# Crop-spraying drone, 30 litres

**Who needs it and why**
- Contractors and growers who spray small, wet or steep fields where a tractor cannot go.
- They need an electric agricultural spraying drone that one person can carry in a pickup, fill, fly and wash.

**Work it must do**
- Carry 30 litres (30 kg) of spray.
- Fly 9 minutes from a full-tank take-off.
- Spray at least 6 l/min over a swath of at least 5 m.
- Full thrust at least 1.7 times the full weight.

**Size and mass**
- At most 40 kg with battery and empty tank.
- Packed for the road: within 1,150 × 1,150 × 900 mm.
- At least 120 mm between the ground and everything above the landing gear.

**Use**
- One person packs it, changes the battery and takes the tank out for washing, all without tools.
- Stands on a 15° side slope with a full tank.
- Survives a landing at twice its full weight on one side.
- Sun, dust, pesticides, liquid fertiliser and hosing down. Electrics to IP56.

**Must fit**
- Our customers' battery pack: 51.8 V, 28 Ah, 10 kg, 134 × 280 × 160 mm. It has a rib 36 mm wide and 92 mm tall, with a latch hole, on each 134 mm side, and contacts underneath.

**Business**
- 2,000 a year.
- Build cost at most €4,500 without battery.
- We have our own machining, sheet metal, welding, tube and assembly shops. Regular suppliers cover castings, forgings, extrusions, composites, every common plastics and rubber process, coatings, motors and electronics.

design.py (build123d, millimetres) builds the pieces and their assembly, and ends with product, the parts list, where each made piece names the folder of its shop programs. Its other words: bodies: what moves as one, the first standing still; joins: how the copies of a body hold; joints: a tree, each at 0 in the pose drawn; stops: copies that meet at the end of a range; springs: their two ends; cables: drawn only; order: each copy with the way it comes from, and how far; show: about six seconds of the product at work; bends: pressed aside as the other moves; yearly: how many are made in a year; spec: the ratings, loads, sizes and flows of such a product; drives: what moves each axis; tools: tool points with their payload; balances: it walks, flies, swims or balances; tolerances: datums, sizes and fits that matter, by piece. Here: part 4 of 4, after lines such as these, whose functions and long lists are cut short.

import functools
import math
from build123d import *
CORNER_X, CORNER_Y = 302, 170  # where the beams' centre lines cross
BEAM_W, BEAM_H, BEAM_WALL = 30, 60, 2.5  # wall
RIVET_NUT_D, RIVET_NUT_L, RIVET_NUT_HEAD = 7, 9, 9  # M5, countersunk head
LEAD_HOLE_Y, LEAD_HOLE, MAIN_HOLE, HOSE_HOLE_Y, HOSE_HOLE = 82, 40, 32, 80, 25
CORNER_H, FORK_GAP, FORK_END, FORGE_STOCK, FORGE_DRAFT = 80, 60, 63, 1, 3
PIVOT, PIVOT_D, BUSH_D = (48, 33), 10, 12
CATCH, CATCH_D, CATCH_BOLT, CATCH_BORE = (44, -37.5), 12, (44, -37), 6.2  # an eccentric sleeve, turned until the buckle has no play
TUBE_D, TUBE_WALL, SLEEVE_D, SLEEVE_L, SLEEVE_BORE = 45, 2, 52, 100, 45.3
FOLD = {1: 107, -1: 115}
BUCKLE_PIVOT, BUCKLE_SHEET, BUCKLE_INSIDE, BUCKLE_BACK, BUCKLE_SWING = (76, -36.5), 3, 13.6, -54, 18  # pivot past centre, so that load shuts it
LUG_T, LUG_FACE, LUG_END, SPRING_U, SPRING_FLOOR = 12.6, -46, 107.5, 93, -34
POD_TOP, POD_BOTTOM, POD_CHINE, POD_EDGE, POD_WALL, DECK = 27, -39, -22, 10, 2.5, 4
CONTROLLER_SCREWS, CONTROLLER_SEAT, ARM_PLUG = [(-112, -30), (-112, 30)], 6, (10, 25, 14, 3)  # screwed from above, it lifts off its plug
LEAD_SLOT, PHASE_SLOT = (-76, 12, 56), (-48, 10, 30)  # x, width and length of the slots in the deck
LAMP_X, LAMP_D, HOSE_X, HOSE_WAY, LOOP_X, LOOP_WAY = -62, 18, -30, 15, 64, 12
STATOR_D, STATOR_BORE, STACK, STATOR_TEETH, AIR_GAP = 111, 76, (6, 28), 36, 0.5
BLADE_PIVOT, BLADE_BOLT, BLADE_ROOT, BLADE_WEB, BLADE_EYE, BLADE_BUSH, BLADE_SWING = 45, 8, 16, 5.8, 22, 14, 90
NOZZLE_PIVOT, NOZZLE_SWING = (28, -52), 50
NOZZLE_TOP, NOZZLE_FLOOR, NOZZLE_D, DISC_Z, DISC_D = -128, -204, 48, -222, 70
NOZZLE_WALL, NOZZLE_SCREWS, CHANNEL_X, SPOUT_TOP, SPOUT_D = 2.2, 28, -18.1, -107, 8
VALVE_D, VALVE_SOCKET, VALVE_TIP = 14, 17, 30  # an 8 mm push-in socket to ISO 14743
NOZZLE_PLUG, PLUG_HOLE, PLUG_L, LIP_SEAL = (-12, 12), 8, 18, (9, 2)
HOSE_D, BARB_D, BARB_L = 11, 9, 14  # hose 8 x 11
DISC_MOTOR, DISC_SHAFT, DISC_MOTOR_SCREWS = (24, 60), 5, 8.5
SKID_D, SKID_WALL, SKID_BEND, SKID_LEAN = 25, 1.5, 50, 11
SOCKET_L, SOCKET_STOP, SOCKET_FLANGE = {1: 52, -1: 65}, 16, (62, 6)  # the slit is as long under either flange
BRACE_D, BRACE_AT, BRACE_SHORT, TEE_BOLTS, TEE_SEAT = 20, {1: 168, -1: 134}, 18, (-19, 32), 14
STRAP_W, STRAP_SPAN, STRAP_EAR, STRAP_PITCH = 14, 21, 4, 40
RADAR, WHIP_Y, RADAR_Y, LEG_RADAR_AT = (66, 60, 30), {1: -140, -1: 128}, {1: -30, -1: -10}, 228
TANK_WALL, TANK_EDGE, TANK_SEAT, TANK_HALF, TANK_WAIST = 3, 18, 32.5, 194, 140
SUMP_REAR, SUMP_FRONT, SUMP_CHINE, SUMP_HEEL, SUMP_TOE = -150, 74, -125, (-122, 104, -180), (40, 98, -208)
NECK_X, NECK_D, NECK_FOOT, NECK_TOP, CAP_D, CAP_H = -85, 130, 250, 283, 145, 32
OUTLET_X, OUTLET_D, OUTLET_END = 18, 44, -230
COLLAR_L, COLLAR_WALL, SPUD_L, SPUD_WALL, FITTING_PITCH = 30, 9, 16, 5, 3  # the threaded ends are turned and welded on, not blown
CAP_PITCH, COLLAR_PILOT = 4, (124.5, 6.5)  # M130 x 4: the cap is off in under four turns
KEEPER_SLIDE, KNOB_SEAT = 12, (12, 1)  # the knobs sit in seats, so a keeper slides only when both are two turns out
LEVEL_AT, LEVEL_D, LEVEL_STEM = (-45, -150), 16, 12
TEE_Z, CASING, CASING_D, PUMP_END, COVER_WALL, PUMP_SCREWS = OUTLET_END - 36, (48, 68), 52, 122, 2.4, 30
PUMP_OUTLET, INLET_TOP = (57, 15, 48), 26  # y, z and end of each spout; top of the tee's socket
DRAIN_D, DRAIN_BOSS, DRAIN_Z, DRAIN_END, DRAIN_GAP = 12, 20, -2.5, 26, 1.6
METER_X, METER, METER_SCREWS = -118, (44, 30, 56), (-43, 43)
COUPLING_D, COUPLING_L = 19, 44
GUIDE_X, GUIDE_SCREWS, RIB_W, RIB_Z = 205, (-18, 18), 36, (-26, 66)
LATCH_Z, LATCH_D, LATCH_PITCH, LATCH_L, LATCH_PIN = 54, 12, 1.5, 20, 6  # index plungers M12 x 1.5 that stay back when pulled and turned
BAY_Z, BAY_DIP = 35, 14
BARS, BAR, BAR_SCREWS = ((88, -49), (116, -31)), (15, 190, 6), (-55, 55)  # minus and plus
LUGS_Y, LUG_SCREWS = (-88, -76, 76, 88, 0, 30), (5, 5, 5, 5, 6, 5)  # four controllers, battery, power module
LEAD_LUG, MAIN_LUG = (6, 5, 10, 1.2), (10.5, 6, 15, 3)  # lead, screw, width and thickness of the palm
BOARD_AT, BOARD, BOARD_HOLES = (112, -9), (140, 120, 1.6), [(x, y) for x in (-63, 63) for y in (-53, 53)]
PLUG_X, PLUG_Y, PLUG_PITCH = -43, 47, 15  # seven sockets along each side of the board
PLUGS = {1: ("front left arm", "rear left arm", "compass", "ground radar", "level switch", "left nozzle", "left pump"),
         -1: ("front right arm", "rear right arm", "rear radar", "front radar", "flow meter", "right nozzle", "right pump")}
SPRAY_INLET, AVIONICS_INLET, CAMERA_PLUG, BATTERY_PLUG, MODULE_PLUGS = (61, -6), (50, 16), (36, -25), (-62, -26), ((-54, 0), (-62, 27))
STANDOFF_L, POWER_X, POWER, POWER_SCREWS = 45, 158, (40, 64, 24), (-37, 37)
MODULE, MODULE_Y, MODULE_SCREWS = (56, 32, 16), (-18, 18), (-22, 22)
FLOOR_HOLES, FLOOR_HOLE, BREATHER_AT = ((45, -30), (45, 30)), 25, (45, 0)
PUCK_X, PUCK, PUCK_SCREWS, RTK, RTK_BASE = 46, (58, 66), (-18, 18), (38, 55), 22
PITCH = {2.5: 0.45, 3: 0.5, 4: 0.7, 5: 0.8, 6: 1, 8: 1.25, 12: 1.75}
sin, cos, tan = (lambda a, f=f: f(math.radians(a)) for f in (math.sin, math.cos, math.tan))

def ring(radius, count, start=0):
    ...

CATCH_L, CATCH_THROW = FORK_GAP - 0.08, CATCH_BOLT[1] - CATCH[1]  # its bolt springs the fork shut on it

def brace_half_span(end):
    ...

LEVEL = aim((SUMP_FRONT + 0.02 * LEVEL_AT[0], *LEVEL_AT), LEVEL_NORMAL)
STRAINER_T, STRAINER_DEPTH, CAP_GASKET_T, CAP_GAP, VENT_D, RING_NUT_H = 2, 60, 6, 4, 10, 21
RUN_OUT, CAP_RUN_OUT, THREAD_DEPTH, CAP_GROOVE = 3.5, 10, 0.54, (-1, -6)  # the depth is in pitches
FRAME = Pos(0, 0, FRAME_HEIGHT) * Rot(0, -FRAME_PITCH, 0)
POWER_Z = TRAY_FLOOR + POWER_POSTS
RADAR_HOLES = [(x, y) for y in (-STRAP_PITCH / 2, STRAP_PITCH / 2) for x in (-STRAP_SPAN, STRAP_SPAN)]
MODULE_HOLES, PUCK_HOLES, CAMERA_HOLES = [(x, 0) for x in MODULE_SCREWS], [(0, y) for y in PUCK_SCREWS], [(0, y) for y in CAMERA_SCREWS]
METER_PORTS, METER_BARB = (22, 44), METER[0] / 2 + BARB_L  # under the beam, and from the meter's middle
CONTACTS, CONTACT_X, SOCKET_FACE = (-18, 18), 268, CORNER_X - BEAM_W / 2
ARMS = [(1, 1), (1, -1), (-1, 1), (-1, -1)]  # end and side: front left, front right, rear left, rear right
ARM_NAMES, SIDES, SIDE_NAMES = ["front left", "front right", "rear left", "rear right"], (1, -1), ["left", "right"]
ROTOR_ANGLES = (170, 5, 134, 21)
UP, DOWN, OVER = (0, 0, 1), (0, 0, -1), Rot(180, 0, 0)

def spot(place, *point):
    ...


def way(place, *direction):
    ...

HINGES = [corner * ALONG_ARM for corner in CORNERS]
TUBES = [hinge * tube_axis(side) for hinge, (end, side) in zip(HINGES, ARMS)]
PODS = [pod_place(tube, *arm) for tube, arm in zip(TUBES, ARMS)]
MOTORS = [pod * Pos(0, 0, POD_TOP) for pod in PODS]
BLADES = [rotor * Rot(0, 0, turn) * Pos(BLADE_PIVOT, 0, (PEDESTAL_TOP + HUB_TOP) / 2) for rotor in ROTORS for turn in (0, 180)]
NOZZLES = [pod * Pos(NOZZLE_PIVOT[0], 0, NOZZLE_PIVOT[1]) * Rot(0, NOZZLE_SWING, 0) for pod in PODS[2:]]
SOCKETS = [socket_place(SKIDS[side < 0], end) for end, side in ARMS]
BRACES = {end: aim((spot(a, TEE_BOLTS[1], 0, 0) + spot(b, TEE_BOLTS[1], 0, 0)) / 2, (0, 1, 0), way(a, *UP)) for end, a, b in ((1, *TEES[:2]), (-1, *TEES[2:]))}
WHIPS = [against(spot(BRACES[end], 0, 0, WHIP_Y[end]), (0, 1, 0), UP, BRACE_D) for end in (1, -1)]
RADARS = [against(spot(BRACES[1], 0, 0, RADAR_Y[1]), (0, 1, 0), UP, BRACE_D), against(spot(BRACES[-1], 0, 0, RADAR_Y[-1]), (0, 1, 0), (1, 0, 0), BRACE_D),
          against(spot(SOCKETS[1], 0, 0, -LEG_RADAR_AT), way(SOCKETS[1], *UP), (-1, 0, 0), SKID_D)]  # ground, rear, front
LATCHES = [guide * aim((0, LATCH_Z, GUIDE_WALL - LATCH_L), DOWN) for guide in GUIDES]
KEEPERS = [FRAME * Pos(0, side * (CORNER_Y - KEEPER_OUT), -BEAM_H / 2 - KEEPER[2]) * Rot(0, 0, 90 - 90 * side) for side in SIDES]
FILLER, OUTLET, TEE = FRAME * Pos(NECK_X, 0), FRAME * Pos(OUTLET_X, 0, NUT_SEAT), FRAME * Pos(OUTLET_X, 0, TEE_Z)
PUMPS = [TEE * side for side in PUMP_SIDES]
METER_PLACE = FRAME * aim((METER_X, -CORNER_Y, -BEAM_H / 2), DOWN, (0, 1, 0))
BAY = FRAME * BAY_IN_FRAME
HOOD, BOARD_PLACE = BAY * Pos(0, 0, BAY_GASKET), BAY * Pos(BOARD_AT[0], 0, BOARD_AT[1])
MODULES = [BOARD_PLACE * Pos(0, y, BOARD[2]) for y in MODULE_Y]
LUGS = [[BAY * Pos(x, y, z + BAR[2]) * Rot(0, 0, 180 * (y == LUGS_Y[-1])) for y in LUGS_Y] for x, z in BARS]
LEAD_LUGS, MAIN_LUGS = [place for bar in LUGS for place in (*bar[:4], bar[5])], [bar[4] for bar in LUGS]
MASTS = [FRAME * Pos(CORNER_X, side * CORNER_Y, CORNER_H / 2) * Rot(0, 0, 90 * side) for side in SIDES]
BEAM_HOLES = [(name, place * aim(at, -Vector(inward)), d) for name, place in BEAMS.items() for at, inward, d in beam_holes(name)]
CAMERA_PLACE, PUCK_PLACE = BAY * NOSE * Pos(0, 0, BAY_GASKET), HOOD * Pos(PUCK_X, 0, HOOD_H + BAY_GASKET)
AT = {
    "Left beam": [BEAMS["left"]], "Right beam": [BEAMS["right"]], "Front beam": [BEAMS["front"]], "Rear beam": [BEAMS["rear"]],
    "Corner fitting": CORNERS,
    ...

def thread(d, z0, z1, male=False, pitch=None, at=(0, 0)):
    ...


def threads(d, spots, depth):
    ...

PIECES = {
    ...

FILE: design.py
    "Disc nut": {"bought": "ISO10511 M4", "finish": "stainless steel"},
    "Nozzle plug": {"bought": "sealed keyed plug and panel socket, four poles, 24 V 10 A, IP67", "material": "TPU and brass", "finish": "black plastic", "grams": 6},
    "Drip valve": {"bought": "anti-drip check valve, opens at 0.15 bar, 8 mm push-in socket to hose tail", "material": "PP", "finish": "black plastic", "grams": 5},
    "Hose end": {"bought": "spray hose 8 x 11, 6 bar", "material": "rubber EPDM", "finish": "black rubber", "grams": 0.7},
    "Hose clamp": {"bought": "stepless ear clamp 12.3 x 7", "material": "stainless steel", "finish": "stainless steel", "grams": 1.6},
    "Skid": {"folder": "skid", "material": "aluminium 6061-T6", "finish": "#303236 paint"},
    "Front leg socket": {"folder": "front_leg_socket", "material": "aluminium A380", "finish": "black paint"},
    "Rear leg socket": {"folder": "rear_leg_socket", "material": "aluminium A380", "finish": "black paint"},
    "Leg screw, thread lock": {"bought": "ISO4762 M5x16", "finish": "stainless steel"},
    "Pinch bolt": {"bought": "ISO4762 M5x25", "finish": "stainless steel"},
    "Pinch nut": {"bought": "ISO7040 M5", "finish": "stainless steel"},
    "Front brace": {"folder": "front_brace", "material": "aluminium 6061-T6", "finish": "black anodised"},
    "Rear brace": {"folder": "rear_brace", "material": "aluminium 6061-T6", "finish": "black anodised"},
    "Tee half A": {"folder": "tee_half_a", "material": "PA6-GF30", "finish": "black plastic"},
    "Tee half B": {"folder": "tee_half_b", "material": "PA6-GF30", "finish": "black plastic"},
    "Tee screw": {"bought": "ISO4762 M4x16", "finish": "stainless steel"},
    "Brace bolt": {"bought": "ISO4762 M4x35", "finish": "stainless steel"},
    "Tee nut": {"bought": "ISO10511 M4", "finish": "stainless steel"},
    "Foot sleeve": {"folder": "foot_sleeve", "material": "rubber EPDM", "finish": "black rubber"},
    "Foot screw": {"bought": "ISO4762 M4x16", "finish": "stainless steel"},
    "Foot nut": {"bought": "ISO10511 M4", "finish": "stainless steel"},
    "Brace strap": {"folder": "brace_strap", "material": "PA6-GF30", "finish": "black plastic"},
    "Leg strap": {"folder": "leg_strap", "material": "PA6-GF30", "finish": "black plastic"},
    "Strap screw, nylon patch": {"bought": "ISO4762 M4x12", "finish": "stainless steel"},
    "Radio antenna": {"bought": "2.4 GHz whip antenna on a flange", "material": "ABS", "finish": "black plastic", "grams": 14, "threads": threads(4, ring(STRAP_SPAN, 2), 9)},
    "Radar": {"bought": "millimetre-wave radar sensor, CAN, 24 V 3 W", "material": "PC", "finish": "black plastic", "grams": 95, "threads": threads(4, RADAR_HOLES, 9)},
    "Tank": {"folder": "tank", "material": "HDPE", "finish": "#e9eaea plastic"},
    "Filler collar": {"folder": "filler_collar", "material": "HDPE", "finish": "#e9eaea plastic", "threads": [thread(NECK_D, -COLLAR_PILOT[1], 4 - COLLAR_L, True, CAP_PITCH)]},
    "Outlet spud": {"folder": "outlet_spud", "material": "HDPE", "finish": "#e9eaea plastic", "threads": [thread(OUTLET_D, 0, 2 - SPUD_L, True, FITTING_PITCH)]},
    "Tank pad": {"folder": "tank_pad", "material": "rubber EPDM", "finish": "black rubber"},
    "Tank keeper": {"folder": "tank_keeper", "material": "aluminium 5052-H32", "finish": "black anodised"},
    "Keeper knob": {"bought": "knurled thumb screw M5 x 12, with collar, head 20 x 11.5, nylon patch", "material": "stainless steel", "finish": "stainless steel", "grams": 15.7, "threads": [thread(5, 0, -12, True)]},
    "Strainer": {"folder": "strainer", "material": "PP", "finish": "white plastic"},
    "Cap gasket": {"folder": "cap_gasket", "material": "foam", "finish": "black rubber"},
    "Tank cap": {"folder": "tank_cap", "material": "PP", "finish": "black plastic", "threads": [thread(NECK_D, -CAP_RUN_OUT, 3 - CAP_H, False, CAP_PITCH)]},
    "Vent valve": {"bought": "push-in duckbill vent valve for a 10 mm hole", "material": "silicone", "finish": "black rubber", "grams": 1},
    "Level grommet": {"bought": "EPDM lead-through grommet, hole 16, bore 11.4, wall 3", "material": "rubber EPDM", "finish": "black rubber", "grams": 1},
    "Level switch": {"bought": "push-in liquid level switch, 12 mm, with plug, CAN, 24 V 0.5 W", "material": "PP", "finish": "black plastic", "grams": 16},
    "Filter washer": {"bought": "thimble filter 25 x 60, 50 mesh stainless gauze, on a washer 40 x 2.5", "material": "rubber EPDM", "finish": "black rubber", "grams": 8},
    "Pump inlet": {"folder": "pump_inlet", "material": "PP-GF30", "finish": "black plastic"},
    "Ring nut": {"folder": "ring_nut", "material": "PP-GF30", "finish": "black plastic", "threads": [thread(OUTLET_D, -RUN_OUT, 3 - RING_NUT_H, False, FITTING_PITCH)]},
    "Pump tee": {"folder": "pump_tee", "material": "PP-GF30", "finish": "black plastic"},
    "Pump can": {"folder": "pump_can", "material": "PPS-GF40", "finish": "black plastic"},
    "Pump seal": {"bought": "ORING 42x2", "material": "rubber FKM"},
    "Pump spindle, thread lock": {"bought": "shoulder screw 5 x 40, M4, A4, ground and surface-hardened", "material": "stainless steel 316", "finish": "stainless steel", "grams": 9, "threads": [thread(4, -40, -48, True)]},
    "Impeller": {"folder": "impeller", "material": "PPS-GF40", "finish": "grey plastic"},
    "Pump bush": {"bought": "flanged carbon bush 5 x 8 x 9.5, flange 11, runs wet or dry", "material": "carbon graphite", "finish": "black plastic", "grams": 0.6},
    "Thrust ring": {"bought": "ceramic thrust ring 5 x 11 x 1.5", "material": "alumina ceramic", "finish": "white plastic", "grams": 0.4},
    "Pump magnet": {"bought": "canned brushless pump motor with CAN driver, 24 V 60 W, 8000 rpm", "material": "encapsulated NdFeB", "finish": "grey plastic", "grams": 32},
    "Pump stator": {"bought": "canned brushless pump motor with CAN driver, 24 V 60 W, 8000 rpm", "material": "copper on silicon steel, potted", "finish": "copper", "grams": 170},
    "Pump cover": {"folder": "pump_cover", "material": "PA6-GF30", "finish": "black plastic"},
    "Pump screw": {"bought": "TAPPING 3.5x13", "finish": "stainless steel"},
    "Pump plug": {"bought": "sealed keyed plug and panel socket, four poles, 24 V 10 A, IP67", "material": "TPU and brass", "finish": "black plastic", "grams": 6},
    "Drain gasket": {"bought": "flat sealing washer 12 x 19 x 2", "material": "rubber EPDM", "finish": "black rubber", "grams": 0.4},
    "Drain plug": {"bought": "winged screw plug M12 x 12", "material": "PP", "finish": "black plastic", "grams": 2.7, "threads": [thread(DRAIN_D, 0, -12, True)]},
    "Flow meter": {"bought": "two-channel electromagnetic flow meter, CAN, 24 V 1 W", "material": "PP", "finish": "black plastic", "grams": 130},
    "Hose coupling": {"bought": "quick coupling with shut-off valves, 9 mm push-in socket to hose tail", "material": "PP", "finish": "black plastic", "grams": 12},
    "Meter screw, nylon patch": {"bought": "ISO7380 M5x12", "finish": "stainless steel"},
    "Battery": {"bought": "lithium battery pack 14S 51.8 V 28 Ah with BMS on CAN, protection, thermistor and power switch", "material": "PC-ABS", "finish": "#27384d plastic", "grams": 10000},
    "Battery guide": {"folder": "battery_guide", "material": "PA6-GF30", "finish": "black plastic"},
    "Guide screw, thread lock": {"bought": "ISO7380 M5x12", "finish": "stainless steel"},
    "Battery latch": {"bought": "index plunger M12x1.5, pin 6, travel 6, with rest position", "material": "steel", "finish": "zinc steel", "grams": 16, "threads": [thread(LATCH_D, -1, -LATCH_L, True, LATCH_PITCH)]},
    "Latch plunger": {"bought": "index plunger M12x1.5, pin 6, travel 6, with rest position", "material": "hardened steel, PA knob", "finish": "black plastic", "grams": 16},
    "Battery socket": {"bought": "anti-spark battery socket with floating contacts and signal pins, 60 V 300 A, 600 A for 10 s, with slow 300 A fuse", "material": "PA6-GF30 V0", "finish": "black plastic", "grams": 170},
    "Socket screw, thread lock": {"bought": "ISO7380 M5x12", "finish": "stainless steel"},
    "Tray": {"folder": "tray", "material": "ASA", "finish": "#20262e plastic"},
    "Tray screw, nylon patch": {"bought": "ISO7380 M5x12", "finish": "stainless steel"},
    "Lead grommet": {"bought": "EPDM lead-through grommet, hole 40, bore 34, wall 5", "material": "rubber EPDM", "finish": "black rubber", "grams": 4},
    "Main grommet": {"bought": "EPDM lead-through grommet, hole 32, bore 28, wall 5", "material": "rubber EPDM", "finish": "black rubber", "grams": 2.4},
    "Floor grommet": {"bought": "EPDM lead-through grommet, hole 25, bore 21, wall 2.5", "material": "rubber EPDM", "finish": "black rubber", "grams": 1.5},
    "Breather": {"bought": "push-in membrane vent for a 10 mm hole, IP67", "material": "TPE", "finish": "black rubber", "grams": 1},
    "Busbar": {"folder": "busbar", "material": "copper", "finish": "tin"},
    "Busbar screw": {"bought": "TAPPING 4.2x16", "finish": "stainless steel"},
    "Lead lug": {"bought": "tubular cable lug 10 mm2, M5", "material": "copper", "finish": "tin", "grams": 4},
    "Main lug": {"bought": "tubular cable lug 35 mm2, M6", "material": "copper", "finish": "tin", "grams": 14},
    "Lug screw, thread lock": {"bought": "ISO4762 M5x8", "finish": "stainless steel"},
    "Main lug washer": {"bought": "conical spring washer DIN 6796, 6.4 x 14 x 1.5", "material": "spring steel", "finish": "zinc steel", "grams": 1.4},
    "Main lug screw, thread lock": {"bought": "ISO4762 M6x12", "finish": "stainless steel"},
    "Power gasket": {"folder": "power_gasket", "material": "foam", "finish": "black rubber"},
    "Power module": {"bought": "potted power module with heat sink, 60 V in, two fused converters, 24 V 30 A and 24 V 3 A out", "material": "aluminium", "finish": "black anodised", "grams": 220},
    "Power screw": {"bought": "TAPPING 3.5x9.5", "finish": "stainless steel"},
    "Board insert": {"bought": "INSERT M3x6"},
    "Board standoff": {"bought": "hexagon standoff M3 x 45, male-female", "material": "brass", "finish": "nickel", "grams": 8, "threads": [thread(3, 0, -6, True), thread(3, STANDOFF_L, STANDOFF_L - 8)]},
    "Connector board": {"folder": "connector_board", "material": "FR4", "finish": "green"},
    "Board screw, nylon patch": {"bought": "ISO4762 M3x8", "finish": "stainless steel"},
    "Flight controller": {"bought": "flight controller module with damped IMU and barometer, PWM, two CAN buses, 5 V 3 W", "material": "ABS", "finish": "black plastic", "grams": 45, "threads": threads(3, MODULE_HOLES, 8)},
    "Radio module": {"bought": "RTK, radio and video link module, serial, 5 V 3 W", "material": "ABS", "finish": "grey plastic", "grams": 40, "threads": threads(3, MODULE_HOLES, 8)},
    "Module screw, nylon patch": {"bought": "ISO4762 M3x8", "finish": "stainless steel"},
    "Camera gasket": {"folder": "camera_gasket", "material": "foam", "finish": "black rubber"},
    "Camera": {"bought": "FPV camera with two LED lamps, 24 V 12 W", "material": "PC", "finish": "black plastic", "grams": 60, "threads": threads(3, CAMERA_HOLES, 7)},
    "Camera screw, nylon patch": {"bought": "ISO4762 M3x8", "finish": "stainless steel"},
    "Hood gasket": {"folder": "hood_gasket", "material": "foam", "finish": "black rubber"},
    "Hood": {"folder": "hood", "material": "ASA", "finish": "#3f5873 plastic"},
    "Hood screw": {"bought": "TAPPING 3.5x13", "finish": "stainless steel"},
    "Puck gasket": {"folder": "puck_gasket", "material": "foam", "finish": "black rubber"},
    "Compass puck": {"bought": "GNSS and compass puck 58 x 66, CAN, 24 V 1 W", "material": "ASA", "finish": "black plastic", "grams": 85, "threads": threads(3, PUCK_HOLES, 7)},
    "Puck screw, nylon patch": {"bought": "ISO4762 M3x8", "finish": "stainless steel"},
    "Antenna base": {"folder": "antenna_base", "material": "PA6-GF30", "finish": "black plastic"},
    "Base screw, thread lock": {"bought": "ISO4762 M5x12", "finish": "stainless steel"},
    "RTK antenna": {"bought": "helical RTK antenna 38 x 55, M12 stud", "material": "ASA", "finish": "#1d2630 plastic", "grams": 35, "threads": [thread(12, 0, -11, True, 1.75)]},
    "Antenna nut, thread lock": {"bought": "ISO4035 M12", "finish": "stainless steel"},
}


def names(piece, *which):
    return [f"{piece}-{k + 1}" for k in which or range(len(AT[piece]))]


def share(piece, k, count):
    """Which copies of a piece belong to the k-th of so many like units."""
    each_has = len(AT[piece]) // count
    return range(k * each_has, (k + 1) * each_has)


def unit(k, count, *pieces):
    return [name for piece in pieces for name in names(piece, *share(piece, k, count))]


def one(piece, k=0):
    return f"{piece}-{k + 1}"


def xyz(vector):
    return [round(v, 4) for v in vector]


ROOTS = [("Left arm root" if side > 0 else "Right arm root", int(end < 0)) for end, side in ARMS]
ARM_TUBES = ["Front arm tube", "Right front arm tube", "Rear arm tube", "Right rear arm tube"]
LEG_SOCKETS = [("Front leg socket" if end > 0 else "Rear leg socket", int(side < 0)) for end, side in ARMS]
BLADE_COPIES = [("Clockwise propeller blade", k) for k in (0, 1)] + [("Anticlockwise propeller blade", k) for k in range(4)] + [("Clockwise propeller blade", k) for k in (2, 3)]
SPINS = [-end * side for end, side in ARMS]

# ---------------------------------------------------------------- bodies and joints

bodies, joints, stops, joins, drives, springs, bends = {"frame": []}, [], [], [], [], [], []


def joint(kind, name, on, copies, place, axis=UP, **more):
    bodies[name] = copies
    joints.append({"name": name, "type": kind, "on": on, "moves": name, "at": xyz(place.position), "axis": xyz(way(place, *axis)), **more})


hinge, slide = functools.partial(joint, "hinge"), functools.partial(joint, "slide")


def join(how, first, second):
    """Each copy of the first piece to the copy of the second that it belongs to."""
    joins.extend([name, one(second, k * len(AT[second]) // len(AT[first])), how] for k, name in enumerate(names(first)))


def stowed(k):
    """Buckle open and both blades folded: a rear pair along its arm, a front pair outward and astern, so that the rear arm clears its hub. It is turned in last."""
    name, (end, side) = ARM_NAMES[k], ARMS[k]
    angle = 90 + 130 * side if end > 0 else 90
    return {f"{name} buckle": BUCKLE_SWING, f"{name} rotor": angle - ROTOR_ANGLES[k], f"{name} blade 1": BLADE_SWING, f"{name} blade 2": -BLADE_SWING}


def before_folding(k):
    """The front arms fold first, and the rear ones pass over them with their nozzles down."""
    pair = {**stowed(k % 2), **stowed(k % 2 + 2)}
    return pair if k < 2 else {**pair, f"{ARM_NAMES[k - 2]} arm": FOLD[1], f"{SIDE_NAMES[k - 2]} nozzle": NOZZLE_SWING}


for k, (name, (end, side)) in enumerate(zip(ARM_NAMES, ARMS)):
    arm, buckle, rotor, root, tube = f"{name} arm", f"{name} buckle", f"{name} rotor", one(*ROOTS[k]), one(ARM_TUBES[k])
    pod = unit(k, 4, "Hinge bush", "Crush tube", "Tube washer", "Tube bolt", "Tube nut", "Buckle spring", "Buckle bolt", "Buckle nut", "Motor mount", "Tube clamp", "Motor guard", "Clamp screw, thread lock", "Guard screw, thread lock",
               "Speed controller", "Controller screw, thread lock", "Arm plug", "Position lamp", "Stator hub", "Motor stator", "Motor screw, thread lock", "Bearing outer ring", "Preload spring")
    pod += unit(k - 2, 2, "Nozzle bracket", "Bracket screw", "Nozzle damper", "Nozzle bolt", "Nozzle nut") if end < 0 else []
    hinge(arm, "frame", [root, tube, *pod], HINGES[k] * Pos(*PIVOT), range=[0, FOLD[end]], after=before_folding(k), holds_by=[one("Buckle", k), one("Catch sleeve", k)])  # folded, its clip holds it
    hinge(buckle, arm, unit(k, 4, "Buckle"), HINGES[k] * Pos(*BUCKLE_PIVOT), range=[0, BUCKLE_SWING])
    slide(f"{name} safety pin", arm, unit(k, 4, "Safety pin"), AT["Safety pin"][k], range=[0, 30], loose=True)
    hinge(rotor, arm, unit(k, 4, "Rotor bell", "Magnet ring", "Rotor shaft", "Shaft circlip", "Bearing inner ring", "Bearing spacer", "Blade plate", "Hub spacer", "Propeller screw, thread lock", "Blade washer", "Blade wave washer", "Blade bolt", "Blade nut"), MOTORS[k])
    for n in (2 * k, 2 * k + 1):
        blade_name = f"{name} blade {n % 2 + 1}"
        hinge(blade_name, rotor, [one(*BLADE_COPIES[n]), one("Blade bush", n)], BLADES[n], range=[-BLADE_SWING, BLADE_SWING], holds_by=[one("Blade washer", 2 * n), one(*BLADE_COPIES[n])])
        stops += [{"joint": blade_name, "at": at, "between": [one(*BLADE_COPIES[n]), one("Hub spacer", k)]} for at in (-BLADE_SWING, BLADE_SWING)]
    clip = one("Arm clip", int(side < 0))
    stops += [{"joint": arm, "at": 0, "between": [root, one("Corner fitting", k)]}, {"joint": arm, "at": FOLD[end], "between": [tube, clip]},
              {"joint": buckle, "at": 0, "between": [one("Buckle", k), one("Catch sleeve", k)]}, {"joint": buckle, "at": BUCKLE_SWING, "between": [one("Buckle", k), root]}]
    bends.append([clip, tube])
    springs.append({"copy": one("Buckle spring", k), "from": [arm, xyz(spot(HINGES[k], SPRING_U, SPRING_FLOOR, 0))], "to": [buckle, xyz(spot(HINGES[k], SPRING_U, BUCKLE_BACK, 0))]})
    drives.append({"joint": rotor, "by": [one("Motor stator", k), one("Magnet ring", k)], "rated": 7.9, "peak": 14, "speed": 3900 * 6})
    joins += [[bush, root, "press"] for bush in unit(k, 4, "Hinge bush")] + [[tube, root, "glue"], [one("Crush tube", k), root, "glue"], [tube, one("Tube clamp", k), "clamp"], [tube, one("Motor mount", k), "clamp"]]
    joins += [[one("Corner fitting", k), one(f"{word.capitalize()} beam"), "glue"] for word in name.split()]
    skid = one("Skid", int(side < 0))
    joins += [[skid, other, "clamp"] for other in (one(*LEG_SOCKETS[k]), one("Tee half A", k), one("Tee half B", k))]

for k, name in enumerate(SIDE_NAMES):
    nozzle = f"{name} nozzle"
    hinge(nozzle, f"rear {name} arm", [*unit(k, 2, "Nozzle stalk", "Nozzle housing", "Housing screw", "Disc motor", "Shaft seal", "Disc motor screw, thread lock", "Nozzle plug", "Drip valve"), one("Hose end", 6 + k), one("Hose clamp", 6 + k)], NOZZLES[k], (0, -1, 0),
          range=[0, NOZZLE_SWING], holds_by=[one("Nozzle damper", 2 * k), one("Nozzle stalk", k)])
    hinge(f"{name} disc", nozzle, unit(k, 2, "Disc motor rotor", "Spray disc", "Disc nut"), NOZZLES[k] * Pos(0, 0, NOZZLE_FLOOR))
    hinge(f"{name} pump", "frame", unit(k, 2, "Impeller", "Pump magnet", "Pump bush"), PUMPS[k] * Pos(0, 0, 80))
    stops += [{"joint": nozzle, "at": at, "between": [one("Nozzle stalk", k), one("Nozzle bracket", k)]} for at in (0, NOZZLE_SWING)]
    drives += [{"joint": f"{name} disc", "by": [one("Disc motor", k), one("Disc motor rotor", k)], "rated": 0.04, "peak": 0.1, "speed": 8000 * 6},
               {"joint": f"{name} pump", "by": [one("Pump stator", k), one("Pump magnet", k)], "rated": 0.07, "peak": 0.2, "speed": 8000 * 6}]
    knobs, keeper, latch = {f"{name} knob {n % 2 + 1}": n for n in share("Keeper knob", k, 2)}, one("Tank keeper", k), [one("Latch plunger", k), one("Battery latch", k)]
    for knob, n in knobs.items():
        joint("screw", knob, "frame", [one("Keeper knob", n)], AT["Keeper knob"][n], pitch=PITCH[5], range=[0, 720])
    slide(f"{name} keeper", "frame", [keeper], KEEPERS[k], (0, 1, 0), range=[0, KEEPER_SLIDE], after=dict.fromkeys(knobs, 720), holds_by=[one("Keeper knob", 2 * k), keeper])
    stops += [{"joint": f"{name} keeper", "at": at, "between": [keeper, one("Keeper knob", 2 * k)]} for at in (0, KEEPER_SLIDE)]
    slide(f"{name} latch", "frame", latch[:1], LATCHES[k], range=[0, LATCH_PIN], holds_by=latch)

slide("battery", "frame", names("Battery"), FRAME * Pos(GUIDE_X, 0), range=[0, 180], comes_out=True, after={f"{name} latch": LATCH_PIN for name in SIDE_NAMES}, holds_by=[one("Latch plunger"), one("Battery")])
stops.append({"joint": "battery", "at": 0, "between": [one("Battery"), one("Battery guide")]})

for how, pairs in {
    "press": [("Bearing inner ring", "Rotor shaft"), ("Rotor shaft", "Rotor bell"), ("Shaft seal", "Nozzle housing"), ("Pump bush", "Impeller"), ("Hose coupling", "Flow meter"),
              ("Level switch", "Level grommet"), ("Drip valve", "Nozzle housing"), ("Board insert", "Tray")],  # the inserts are set with heat
    "glue": [("Bearing outer ring", "Stator hub"), ("Motor stator", "Stator hub"), ("Magnet ring", "Rotor bell"), ("Pump magnet", "Impeller"), ("Pump stator", "Pump cover"),
             ("Thrust ring", "Pump spindle, thread lock"), ("Position lamp", "Motor guard"), ("Power gasket", "Tray")],
    "snap": [("Shaft circlip", "Rotor shaft"), ("Hose grommet", "Rear beam"), ("Lead grommet", "Front beam"), ("Main grommet", "Front beam"), ("Floor grommet", "Tray"), ("Breather", "Tray"), ("Level grommet", "Tank"),
             ("Vent valve", "Tank cap"), ("Cap gasket", "Tank cap"), ("Arm plug", "Speed controller"), ("Nozzle plug", "Nozzle stalk"), ("Pump plug", "Pump cover")],
    "clamp": [("Foot sleeve", "Skid"), ("Hose clamp", "Hose end")],
    "weld": [("Pump inlet", "Pump tee"), ("Filler collar", "Tank"), ("Outlet spud", "Tank")],  # on a hot plate; the beads are left out
}.items():
    for pair in pairs:
        join(how, *pair)
joins += [[nut_name, one(f"{name.capitalize()} beam"), "crimp"] for nut_name, name in zip(names("Rivet nut"), [name for name, place, d in BEAM_HOLES if d == RIVET_NUT_D])]
joins += [[name, barb, "clamp"] for name, barb in zip(names("Hose end"), ["Pump tee-1"] * 2 + ["Hose coupling-1", "Flow meter-1", "Hose coupling-2", "Flow meter-1"] + names("Drip valve"))]
joins += [[one(*copy), bush, "overmould"] for copy, bush in zip(BLADE_COPIES, names("Blade bush"))] + [["Tank-1", pad, "rests"] for pad in names("Tank pad")]
joins += [[one("Tank pad", k), one(f"{name.capitalize()} beam"), "glue"] for k, name in enumerate(SIDE_NAMES)]
joins += [[name, one(f"{end} brace"), "clamp"] for name, end in zip(names("Brace strap"), ("Front", "Rear", "Front", "Front", "Rear", "Rear"))] + [[name, "Skid-2", "clamp"] for name in names("Leg strap")]

# ---------------------------------------------------------------- order of assembly


def put(piece, which=None, direction=UP, travel=40, **more):
    """Copies come in along a direction of their own; those that come the same way share a step."""
    steps = {}
    for k in range(len(AT[piece])) if which is None else which:
        steps.setdefault(tuple(v + 0.0 for v in xyz(way(AT[piece][k], *direction))), []).append(one(piece, k))
    return [{"put": copies, "from": list(source), "travel": travel, **more} for source, copies in steps.items()]


def group(name, steps, place=None, direction=UP, travel=0):
    """Built aside, then brought in as one."""
    return [{"group": name, "steps": steps}, {"put": [f"@{name}"], **({"from": xyz(way(place, *direction)), "travel": travel} if place else {})}]


def first(piece, k=0):
    return [{"put": [one(piece, k)]}]


def bearing(k, direction):
    return [{"put": [one("Bearing outer ring", k), one("Bearing inner ring", k)], "from": xyz(way(MOTORS[k // 2], *direction)), "travel": 30}]


def motor_steps(k):
    """The lower inner ring is backed while the shaft is pressed in, so that the spacer takes the force, and not the balls."""
    own = lambda piece, *how: put(piece, share(piece, k, 4), *how)
    bell = [*first("Rotor bell", k), *own("Rotor shaft", UP, 70), *own("Magnet ring", DOWN)]
    return [*first("Stator hub", k), *bearing(2 * k, DOWN), *own("Bearing spacer"), *own("Preload spring"), *bearing(2 * k + 1, UP), *own("Motor stator"),
            *group(f"bell {k + 1}", bell, MOTORS[k], UP, 60), *own("Shaft circlip", DOWN)]


def nozzle_steps(k):
    own = lambda piece, *how: put(piece, share(piece, k, 2), *how)
    motor = {"put": unit(k, 2, "Disc motor", "Disc motor rotor"), "from": xyz(way(NOZZLES[k], *UP)), "travel": 130}
    return [*first("Nozzle housing", k), *own("Shaft seal", UP, 100), motor, *own("Disc motor screw, thread lock"), *own("Spray disc", DOWN), *own("Disc nut"), *own("Nozzle stalk"), *own("Housing screw"),
            *own("Nozzle plug"), *own("Drip valve"), *put("Hose end", [6 + k]), *put("Hose clamp", [6 + k])]


def arm_steps(k):
    own = lambda piece, *how: put(piece, share(piece, k, 4), *how)
    mount = [*first("Motor mount", k), *group(f"motor {k + 1}", motor_steps(k), MOTORS[k], UP, 30), *own("Motor screw, thread lock"), *own("Arm plug"), *own("Speed controller"), *own("Controller screw, thread lock", UP, 60)]
    guard = [*first("Motor guard", k), *own("Position lamp")]
    steps = [*first(*ROOTS[k]), *own("Hinge bush"), *put(ARM_TUBES[k], None, UP, 120), *own("Crush tube", UP, 70), *own("Tube washer"), *own("Tube bolt", UP, 80), *own("Tube nut"),
             *group(f"mount {k + 1}", mount, PODS[k], UP, 60), *own("Tube clamp", DOWN), *own("Clamp screw, thread lock")]
    rear = lambda piece, *how: put(piece, share(piece, k - 2, 2), *how)
    if k >= 2:
        guard += [*rear("Nozzle bracket", DOWN), *rear("Bracket screw")]
    steps += [*group(f"guard {k + 1}", guard, PODS[k], DOWN, 50), *own("Guard screw, thread lock", UP, 60)]
    if k >= 2:
        steps += [*group(f"nozzle {k - 1}", nozzle_steps(k - 2) + rear("Nozzle damper"), PODS[k], DOWN, 40), *rear("Nozzle bolt"), *rear("Nozzle nut")]
    return steps


def propeller_steps(k):
    own = lambda piece, *how: put(piece, share(piece, k, 4), *how)
    steps = [*first("Blade plate", 2 * k), *own("Hub spacer"), *put("Blade washer", (4 * k, 4 * k + 2), DOWN)]
    for n in (2 * k, 2 * k + 1):
        steps += group(f"blade {n + 1}", [*first("Blade bush", n), *put(BLADE_COPIES[n][0], BLADE_COPIES[n][1:])], BLADES[n], UP, 40)
    return [*steps, *put("Blade washer", (4 * k + 1, 4 * k + 3)), *put("Blade plate", [2 * k + 1]), *own("Blade wave washer"), *own("Blade bolt"), *own("Blade nut")]


def skid_steps(k):
    own = lambda piece, *how, **more: put(piece, share(piece, k, 2), *how, **more)
    sleeves = [{"put": [name], "along": one("Skid", k)} for name in unit(k, 2, "Foot sleeve")]
    return [*first("Skid", k), *sleeves, *own("Foot screw"), *own("Foot nut"), *put("Front leg socket", [k], UP, 50), *put("Rear leg socket", [k], UP, 50)]


def pump_steps(k):
    own = lambda piece, *how: put(piece, share(piece, k, 2), *how)
    rotor = [*first("Impeller", k), *own("Pump bush"), *own("Pump magnet")]
    can = [*first("Pump can", k), *own("Pump seal", DOWN), *group(f"impeller {k + 1}", rotor, PUMPS[k], DOWN, 50), *own("Thrust ring", DOWN), *own("Pump spindle, thread lock", UP, 60)]
    cover = [*first("Pump cover", k), *own("Pump stator", DOWN, 60), *own("Pump plug")]
    return [*group(f"can {k + 1}", can, PUMPS[k], UP, 30), *group(f"cover {k + 1}", cover, PUMPS[k], UP, 50), *own("Pump screw", UP, 60)]


AFT, FORE = (-1, 0, 0), (1, 0, 0)
rear_end = [*first("Rear beam"), *put("Corner fitting", (2, 3), (0, 1, 0))]
board = [*first("Connector board"), *put("Flight controller"), *put("Radio module"), *put("Module screw, nylon patch")]
hood = [*first("Hood"), *put("Puck gasket"), *put("Compass puck"), *put("Puck screw, nylon patch")]
cap = [*first("Tank cap"), *put("Cap gasket", None, DOWN), *put("Vent valve")]
tank = [*first("Tank"), *put("Filler collar"), *put("Outlet spud"), *put("Level grommet"), *put("Level switch"), *put("Strainer", None, UP, 80), *group("cap", cap, FILLER, UP, 40)]
pumps = [*first("Pump inlet"), *put("Ring nut", None, UP, 60), *put("Pump tee", None, DOWN), *pump_steps(0), *pump_steps(1), *put("Drain gasket"), *put("Drain plug"), *put("Filter washer")]
order = [*first("Front beam"), *put("Corner fitting", (0, 1), (0, 1, 0)), *put("Left beam", None, AFT), *put("Right beam", None, AFT), *group("rear end", rear_end, FRAME, AFT, 40),
         *put("Beam screw, thread lock"), *put("Rivet nut"), *put("Hose grommet"), *put("Catch sleeve", None, FORE), *put("Catch bolt", None, UP, 100), *put("Catch nut")]
for k in (0, 1):
    order += group(f"skid {k + 1}", skid_steps(k), FRAME, DOWN, 40)
order += [*put("Leg screw, thread lock", None, UP, 20), *put("Pinch bolt"), *put("Pinch nut"),
          *put("Tee half A", (0, 2)), *put("Tee half B", (1, 3), DOWN), *put("Front brace", None, AFT), *put("Rear brace", None, AFT), *put("Tee half B", (0, 2), DOWN), *put("Tee half A", (1, 3)),
          *put("Tee screw"), *put("Brace bolt"), *put("Tee nut"), *put("Brace strap"), *put("Leg strap"), *put("Radio antenna"), *put("Radar"), *put("Strap screw, nylon patch"),
          *put("Arm clip", None, FORE), *put("Clip screw, nylon patch"), *put("Flow meter"), *put("Meter screw, nylon patch", None, UP, 70), *put("Battery guide"), *put("Guide screw, thread lock"), *put("Battery socket", None, AFT), *put("Socket screw, thread lock"),
          *put("Tray", None, (cos(BAY_DIP), 0, sin(BAY_DIP))), *put("Tray screw, nylon patch"), *put("Lead grommet"), *put("Main grommet"), *put("Floor grommet"), *put("Breather"), *put("Board insert"),
          *put("Camera gasket"), *put("Camera"), *put("Camera screw, nylon patch"), *put("Power gasket", None, UP, 80), *put("Power module", None, UP, 100), *put("Power screw", None, UP, 80)]
order += [{"put": unit(k, 2, "Battery latch", "Latch plunger"), "from": xyz(way(LATCHES[k], *UP)), "travel": 30} for k in (0, 1)]
for k in range(4):
    order += group(f"arm {k + 1}", arm_steps(k), HINGES[k], FORE, 60)
order += [*put("Hinge bolt", None, UP, 100), *put("Hinge nut", None, UP, 15), *put("Buckle spring"), *put("Buckle", None, (0, -1, 0)), *put("Buckle bolt"), *put("Buckle nut"), *put("Safety pin")]
for k in (0, 1):
    order += group(f"mast {k + 1}", [*first("Antenna base", k), *put("RTK antenna", [k]), *put("Antenna nut, thread lock", [k])], MASTS[k], UP, 30)
order += [*put("Base screw, thread lock"), *put("Tank pad"), *group("tank", tank, FRAME, UP, 300), *put("Tank keeper", None, (0, 1, 0), 20), *put("Keeper knob"), *group("pumps", pumps, FRAME, DOWN, 70),
          *put("Hose coupling", None, UP, 20), *put("Hose end", range(6), UP, 20), *put("Hose clamp", range(6), UP, 20)]
# The looms are drawn in with the arms, from the pods inward, and get their lugs and board plugs in the open nose
order += [step for k in (0, 1) for piece in ("Busbar", "Busbar screw", "Lead lug", "Lug screw, thread lock", "Main lug", "Main lug washer", "Main lug screw, thread lock") for step in put(piece, share(piece, k, 2), UP, 80)]
order += [*put("Board standoff", None, UP, 70), *group("board", board, BAY, UP, 40), *put("Board screw, nylon patch"), *put("Hood gasket"), *group("hood", hood, BAY, UP, 60), *put("Hood screw")]
for k in range(4):
    order += group(f"propeller {k + 1}", propeller_steps(k), MOTORS[k], UP, 30)
order += [*put("Propeller screw, thread lock"), *put("Battery", None, UP, 180, aside={name: xyz(way(latch, *UP) * LATCH_PIN) for name, latch in zip(names("Latch plunger"), LATCHES)})]

# ---------------------------------------------------------------- cables and hoses


def run(body, place, *points):
    return [(body, spot(place, *point)) for point in points]


def cable(d, colour, route):
    """Straight from point to point, with bends of 3.5 diameters between where there is room; a point may bring its own direction."""
    legs = [b[1] - a[1] for a, b in zip(route, route[1:])]
    backs = [0, *(0 if point[2:] else 3.5 * d * tan(a.get_angle(b) / 2) for point, a, b in zip(route[1:], legs, legs[1:])), 0]
    room = [min(1, (leg.length - 1) / (a + b + 1e-9)) for leg, a, b in zip(legs, backs, backs[1:])]
    through = [[route[0][0], xyz(route[0][1]), xyz(legs[0].normalized())]]
    for k, (body, at, *own) in enumerate(route[1:-1]):
        back = backs[k + 1] * min(room[k:k + 2])
        sides = ((-back, legs[k]), (back, legs[k + 1])) if back > 1 else ((0, own[0] if own else legs[k] + legs[k + 1]),)
        through += [[body, xyz(at + along.normalized() * step), xyz(along.normalized())] for step, along in sides]
    return {"d": d, "finish": f"{colour} rubber", "through": [*through, [route[-1][0], xyz(route[-1][1]), xyz(legs[-1].normalized())]]}


def plug(x, y):
    return run("frame", BOARD_PLACE, (x, y, 33), (x, y, BOARD[2]))


def side_plug(name):
    side = 1 if name in PLUGS[1] else -1
    return plug(PLUG_X + PLUGS[side].index(name) * PLUG_PITCH, side * PLUG_Y)


COIL_TURNS, COIL_RAMP = {1: 3, -1: 3.6}, 0.15  # slack in the arms, drawn out by the fold and by the nozzle's swing


def down_arm(k, d, at_pod, v, z):
    """From the tube's outer end in a loose coil, past the cross bolt and out of the root; v as at the hinge, z upward."""
    (end, side), body, tube = ARMS[k], f"{ARM_NAMES[k]} arm", TUBES[k]
    lanes, r = (spot(tube.inverse() * PODS[k], -150, *at_pod), Vector(v, end * side * z, 110)), (TUBE_D - d) / 2 - TUBE_WALL - 0.3
    start, stop = (math.degrees(math.atan2(lane.Y, lane.X)) for lane in lanes)
    twist, count = stop - start + 360 * round(COIL_TURNS[end] - (stop - start) / 360), round(6 * COIL_TURNS[end])

    def at(s):
        ramps = [max(0, 1 - t / COIL_RAMP) for t in (s, 1 - s)]
        angle = start + twist * (s - COIL_RAMP / 2 * (1 - ramps[0] ** 2 + ramps[1] ** 2)) / (1 - COIL_RAMP)
        radius = r + sum((math.hypot(lane.X, lane.Y) - r) * sin(90 * ramp) ** 2 for lane, ramp in zip(lanes, ramps))
        return spot(tube, radius * cos(angle), radius * sin(angle), lanes[0].Z + s * (lanes[1].Z - lanes[0].Z))

    return [(body, at(n / count), at(n / count + 0.001) - at(n / count - 0.001)) for n in range(count + 1)] + run(body, tube, (v, end * side * z, 20))


def to_nose(k, v, z, exit_y):
    """Through the corner, along the beams and out through the front beam's grommet."""
    end, side = ARMS[k]
    corner = run("frame", HINGES[k], (24, v, end * side * z))
    if end > 0:
        return corner + run("frame", FRAME, (CORNER_X + 4, side * (CORNER_Y - 8), z), (CORNER_X + 4, side * exit_y, z), (CORNER_X + 34, side * exit_y, z))
    return corner + run("frame", FRAME, (5 - CORNER_X, side * (CORNER_Y + 2), z), (CORNER_X - 4, side * (CORNER_Y + 2), z), (CORNER_X - 4, side * exit_y, z), (CORNER_X + 34, side * exit_y, z))


def into_tray(side, lane):
    """Under the front beam and up through a grommet in the floor."""
    (x, y), (dx, dy) = FLOOR_HOLES[side > 0], ring(5, 5)[lane]
    return run("frame", BAY, (x + dx, y + dy, -98), (x + dx, y + dy, -52), (28, y + 2 * dy, -22), (28, y + 2 * dy, 24))


def under_beam(side, x, lane):
    z = -48 - 4.5 * lane
    return run("frame", FRAME, (x, side * (TANK_WAIST + 6), z), (250, side * (TANK_WAIST + 6), z)) + into_tray(side, lane)

def up_leg(k, start, lane):
    """Tied to the inner side of a leg."""
    inward = Vector(0, -ARMS[k][1] * (SKID_D / 2 + 3 + 4 * (lane % 2)), 0)
    return [("frame", spot(SOCKETS[k], 0, 0, -down) + inward) for down in (start, SOCKET_L[ARMS[k][0]] + 20)]


def along_brace(end, y, side):
    return [("frame", spot(BRACES[end], 0, 0, at) + Vector(0, 0, BRACE_D / 2 + 8)) for at in (y, side * (brace_half_span(end) - 55))]


def radar_lead(k, side):
    return run("frame", RADARS[k], (0, side * RADAR[0] / 2, -10), (0, side * (RADAR[0] / 2 + 16), -10), (0, side * (RADAR[0] / 2 + 30), -10))


def to_radio(y):
    return run("frame", MODULES[1], (-10, y, 36), (12, y, 36), (12, y, MODULE[2]))


# Rails: 51.8 V, 175 A in hover with a full tank, behind a slow 300 A fuse, from the battery's socket over two 35 mm2 silicone leads to the busbars. The pack's switch cuts every drive;
#   its BMS reports charge, current and temperature over a three-core lead. Each speed controller takes 44 A (140 A for seconds of full thrust) over two 10 mm2 silicone leads,
#   drives its motor over three 6 mm2 phase leads and its lamp over a pair, and has a screened lead of its own to the board (PWM, ground, telemetry).
# Spray rail: 24 V, 30 A from the power module's large converter to the connector board. One fused four-core lead (plus, minus, spray CAN) goes from there to each pump motor (3.1 A, peak 8.9),
#   disc motor (1.8 A, peak 4.6), the flow meter and the level switch; the motors have their drivers inside, and none has a brake or an encoder.
# A fused pair feeds the camera and its lamps (0.5 A).
# Avionics rail: 24 V, 3 A from the small converter, backed by the spray rail through a diode. One fused four-core lead (plus, minus, sensor CAN) goes to each radar and the compass puck.
#   Both CAN buses run at 125 kbit/s, and neither carries a throttle.
# 5 V: a 1 A regulator each for the flight controller (0.6 A) and the radio module (0.6 A), on the avionics rail. Four coaxial leads join the antennas to the radio module.
# Liquid: tank, 50 mesh filter, two pumps (1 bar at 5 l/min), couplings, flow meter, drip valves, two discs (3.5 l/min each at 4,000 rpm, 1.7 at 8,000).
#   The level switch warns of the reserve, and the flow meter tells when the tank is dry. A hose end is the part of its hose that lies on a spout
# Each lead is tied beside its grommet and sealed in it with silicone, and each arm's loom crosses its fold in a braided sleeve; ties, sealant, sleeves and the board's plugs are left out
cables = []
for k, (end, side) in enumerate(ARMS):
    arm, pod, v, slot = f"{ARM_NAMES[k]} arm", PODS[k], -8 * end, LEAD_SLOT[0]
    lug_n = LUGS_Y.index(side * (88 if end > 0 else 76))
    for bar, colour, y, z in ((0, "black", -9, -8), (1, "red", 9, 8)):
        route = run(arm, pod, (slot, y, POD_TOP - ARM_PLUG[3]), (slot, y, 6)) + down_arm(k, 6, (y, 6), v, z) + to_nose(k, v, z, LEAD_HOLE_Y + 4 * end - 1)
        cables.append(cable(6, colour, route + run("frame", LUGS[bar][lug_n], (-40, 0, 3.8), (-24, 0, 3.8))))
    route = run(arm, pod, (slot, 0, POD_TOP - ARM_PLUG[3]), (slot, 0, 11)) + down_arm(k, 4, (0, 11), v, 2) + to_nose(k, v, 2, LEAD_HOLE_Y + 4 * end - 1)
    cables.append(cable(4, "black", route + run("frame", BAY, (30, side * 80, 24)) + side_plug(arm)))
    cables += [cable(5, "black", run(arm, pod, (slot, 20.2 + y, POD_TOP), (slot, 20.2 + y, 6), (PHASE_SLOT[0], y, 6), (PHASE_SLOT[0], y, POD_TOP + STACK[0] - 4))) for y in (-5, 0, 5)]
    cables.append(cable(3, "black", run(arm, pod, (slot, -22, POD_TOP), (slot, -22, -8), (LAMP_X, 0, -20), (LAMP_X, 0, POD_BOTTOM + 8))))

for k, side in enumerate(SIDES):
    arm, pod, nozzle, meter_z = f"{ARM_NAMES[k + 2]} arm", PODS[k + 2], f"{SIDE_NAMES[k]} nozzle", -BEAM_H / 2 - METER_PORTS[1 - k]
    cables.append(cable(3, "black", run(nozzle, NOZZLES[k], (-7, 7, NOZZLE_FLOOR + DISC_MOTOR[1]), (*NOZZLE_PLUG, NOZZLE_TOP - 2))))
    route = run(nozzle, NOZZLES[k], (*NOZZLE_PLUG, NOZZLE_TOP + 3 + PLUG_L), (*NOZZLE_PLUG, -95), (14, 15, -50)) + run(arm, pod, (LOOP_X, 0, -72), (LOOP_X, 0, -12), (-20, 11, -8))
    route += down_arm(k + 2, 4, (11, -8), 8, -2.5) + to_nose(k + 2, 8, -2.5, LEAD_HOLE_Y - 5)
    cables.append(cable(4, "black", route + run("frame", BAY, (34, side * 74, 24)) + side_plug(nozzle)))
    # hose from the pump to the flow meter, and on to the nozzle
    spout = (OUTLET_X + PUMP_OUTLET[2], side * PUMP_OUTLET[0], TEE_Z + PUMP_OUTLET[1])
    route = run("frame", FRAME, spout, (118 + 6 * side, *spout[1:]), (98 + 7 * side, -118, meter_z - 70), (50, -CORNER_Y, meter_z - 25), (-20, -CORNER_Y, meter_z), (METER_X + METER_BARB + COUPLING_L, -CORNER_Y, meter_z))
    cables.append(cable(HOSE_D, "black", route))
    route = run(nozzle, NOZZLES[k], (CHANNEL_X, 0, SPOUT_TOP + VALVE_TIP), (CHANNEL_X, 0, -60)) + run(arm, pod, (HOSE_X, 0, -7)) + down_arm(k + 2, HOSE_D, (0, -7), -10.5, 0) + run("frame", HINGES[k + 2], (-6, -8.5, 0))
    route += run("frame", FRAME, (-CORNER_X - 4, side * (HOSE_HOLE_Y - 7.5), 0), (-232, side * (HOSE_HOLE_Y - 7.5), 0), *([(-222, 10, meter_z)] if side > 0 else []), (-212, -CORNER_Y, meter_z), (METER_X - METER_BARB, -CORNER_Y, meter_z))
    cables.append(cable(HOSE_D, "black", route))
    route = run("frame", PUMPS[k], (0, 0, PUMP_END + PLUG_L), (0, 0, PUMP_END + PLUG_L + 17)) + run("frame", FRAME, (OUTLET_X + 25, side * (TANK_WAIST + 6), SUMP_CHINE))
    cables.append(cable(4, "black", route + under_beam(side, OUTLET_X + 35, 0) + side_plug(f"{SIDE_NAMES[k]} pump")))
    route = run("frame", MASTS[k], (0, 0, RTK_BASE - 11), (0, 0, -CORNER_H / 2)) + run("frame", FRAME, (CORNER_X, side * LEAD_HOLE_Y, 0), (CORNER_X + 26, side * LEAD_HOLE_Y, 0))
    cables.append(cable(3, "black", route + run("frame", BAY, (24, side * 70, 28)) + to_radio(4 * side)))
    cables.append(cable((5, 3)[k], "black", run("frame", MODULES[k], (-18, 0, MODULE[2]), (-18, 0, 33 - BOARD[2])) + plug(*MODULE_PLUGS[k])))

for bar, colour in enumerate(("black", "red")):
    pole, barrel = 2 * bar - 1, MAIN_LUG[0] / 2 + 0.8
    cables.append(cable(MAIN_LUG[0], colour, run("frame", FRAME, (SOCKET_FACE, 0, 5.5 * pole), (CORNER_X + 30, 0, 5.5 * pole)) + run("frame", MAIN_LUGS[bar], (-40, 0, barrel), (-24, 0, barrel))))
    feed = [(-36, 2, 3.8), (-50, 5, 0)] if bar == 0 else [(-41, 3, 3.8), (-41, 3, POWER_Z + POWER[2] - BARS[1][1] - BAR[2])]
    cables.append(cable(5, colour, run("frame", LUGS[bar][5], (-24, 0, 3.8), *feed)))
    for d, (x, middle), half in ((4.5, SPRAY_INLET, 3.6), (2.5, AVIONICS_INLET, 2.5)):
        y = middle + half * pole
        cables.append(cable(d, colour, run("frame", BAY, (POWER_X + POWER[0] / 2, y, -48), (198, y, -48), (198, y, 24)) + plug(x, y)))
cables += [
    cable(4, "black", run("frame", CAMERA_PLACE, (0, 0, 0), (0, 0, -28)) + run("frame", BAY, (200, CAMERA_PLUG[1], 24)) + plug(*CAMERA_PLUG)),
    cable(3, "black", run("frame", CAMERA_PLACE, (0, 4.5, 0), (0, 4.5, -28)) + run("frame", BAY, (204, 32, 20)) + run("frame", MODULES[1], (22, 6, 36), (22, 6, MODULE[2]))),
    cable(4, "black", run("frame", FRAME, (SOCKET_FACE, -9, 0), (CORNER_X + 36, -9, 0)) + run("frame", BAY, (20, -14, 24)) + plug(*BATTERY_PLUG)),
    cable(4, "black", run("frame", PUCK_PLACE, (0, 0, 0), (0, 0, -32)) + side_plug("compass")),
    cable(3, "black", run("frame", FRAME * LEVEL, (0, 0, 25.5), (0, 0, 40)) + run("frame", FRAME, (118, LEVEL_AT[0], -52), (250, 20, -52)) + into_tray(1, 1) + side_plug("level switch")),
    cable(4, "black", run("frame", METER_PLACE, (METER[1] / 2, 0, 22), (METER[1] / 2 + 9, 14, 22)) + under_beam(-1, METER_X + 50, 1) + side_plug("flow meter")),
    cable(4, "black", radar_lead(0, 1) + [("frame", spot(BRACES[1], 0, 0, 55) + Vector(22, 0, 0))] + along_brace(1, 85, 1) + up_leg(0, 125, 0) + into_tray(1, 2) + side_plug("ground radar")),
    cable(4, "black", radar_lead(2, 1)[:1] + [("frame", spot(SOCKETS[1], 0, 0, -down) + Vector(28, 0, 0)) for down in (160, 125)] + run("frame", FRAME, (CORNER_X + 22, 30 - CORNER_Y, -115)) + into_tray(-1, 2) + side_plug("front radar")),
    cable(4, "black", radar_lead(1, -1) + along_brace(-1, -105, -1) + up_leg(3, 100, 0) + run("frame", FRAME, (-180, -146, -95)) + under_beam(-1, -20, 3) + side_plug("rear radar")),
    cable(3, "black", run("frame", WHIPS[0], (0, STRAP_W / 2, -4.5), (0, STRAP_W / 2 + 14, -4.5), (20, STRAP_W / 2 + 14, 0), (16, 10, 40)) + up_leg(1, 100, 1) + into_tray(-1, 4) + to_radio(-10)),
    cable(3, "black", run("frame", WHIPS[1], (0, -STRAP_W / 2, -4.5), (0, -STRAP_W / 2 - 14, -4.5), (20, -STRAP_W / 2 - 14, 0), (16, -20, 40)) + up_leg(2, 90, 1) + under_beam(1, -220, 3) + to_radio(10)),
]

NOZZLES_DOWN = {f"{name} nozzle": NOZZLE_SWING for name in SIDE_NAMES}


def spinning(turns, spraying):
    return {**{f"{name} rotor": 360 * turns * spin for name, spin in zip(ARM_NAMES, SPINS)}, **{f"{name} {part}": 360 * spraying * side for name, side in zip(SIDE_NAMES, SIDES) for part in ("pump", "disc")}}


product = {
    "name": "Agricultural spraying drone",
    "yearly": 2000,
    "pieces": PIECES, "bodies": bodies, "joins": joins, "joints": joints, "stops": stops, "springs": springs, "bends": bends, "drives": drives, "cables": cables, "order": order,
    "tools": [{"on": "Tank-1", "at": xyz(spot(FRAME, -50, 0, 30)), "payload_kg": 30}],
    "balances": True,
    "tolerances": {"Catch sleeve": {"general": "ISO 2768-mK", "datums": [[0, -4, -CATCH_L / 2], [CATCH_D / 2, 0, 0]], "features": [{"at": [0, -4, CATCH_L / 2], "place": 0.035}]}},
    "show": [{"move": NOZZLES_DOWN, "seconds": 1.2}, {"move": spinning(1, 0), "seconds": 1.5}, {"move": spinning(6, 8), "seconds": 3.5, "steady": True}],
    "spec": {"grams": 34000, "volts": 51.8, "watts": 9100, "ip": 56, "run_hours": 0.15,
             "loads": [{"on": one("Motor mount", 2), "newtons": 340, "way": xyz(way(MOTORS[2], *UP)), "at": xyz(MOTORS[2].position)}],  # full thrust on a long arm
             "flows": [{"of": "water", "bar": 0.05, "in": xyz(spot(FILLER, 0, 0, 150)), "out": xyz(spot(TEE, PUMP_OUTLET[2] - 3, side * PUMP_OUTLET[0], PUMP_OUTLET[1])), "bore": 3} for side in SIDES]},
}
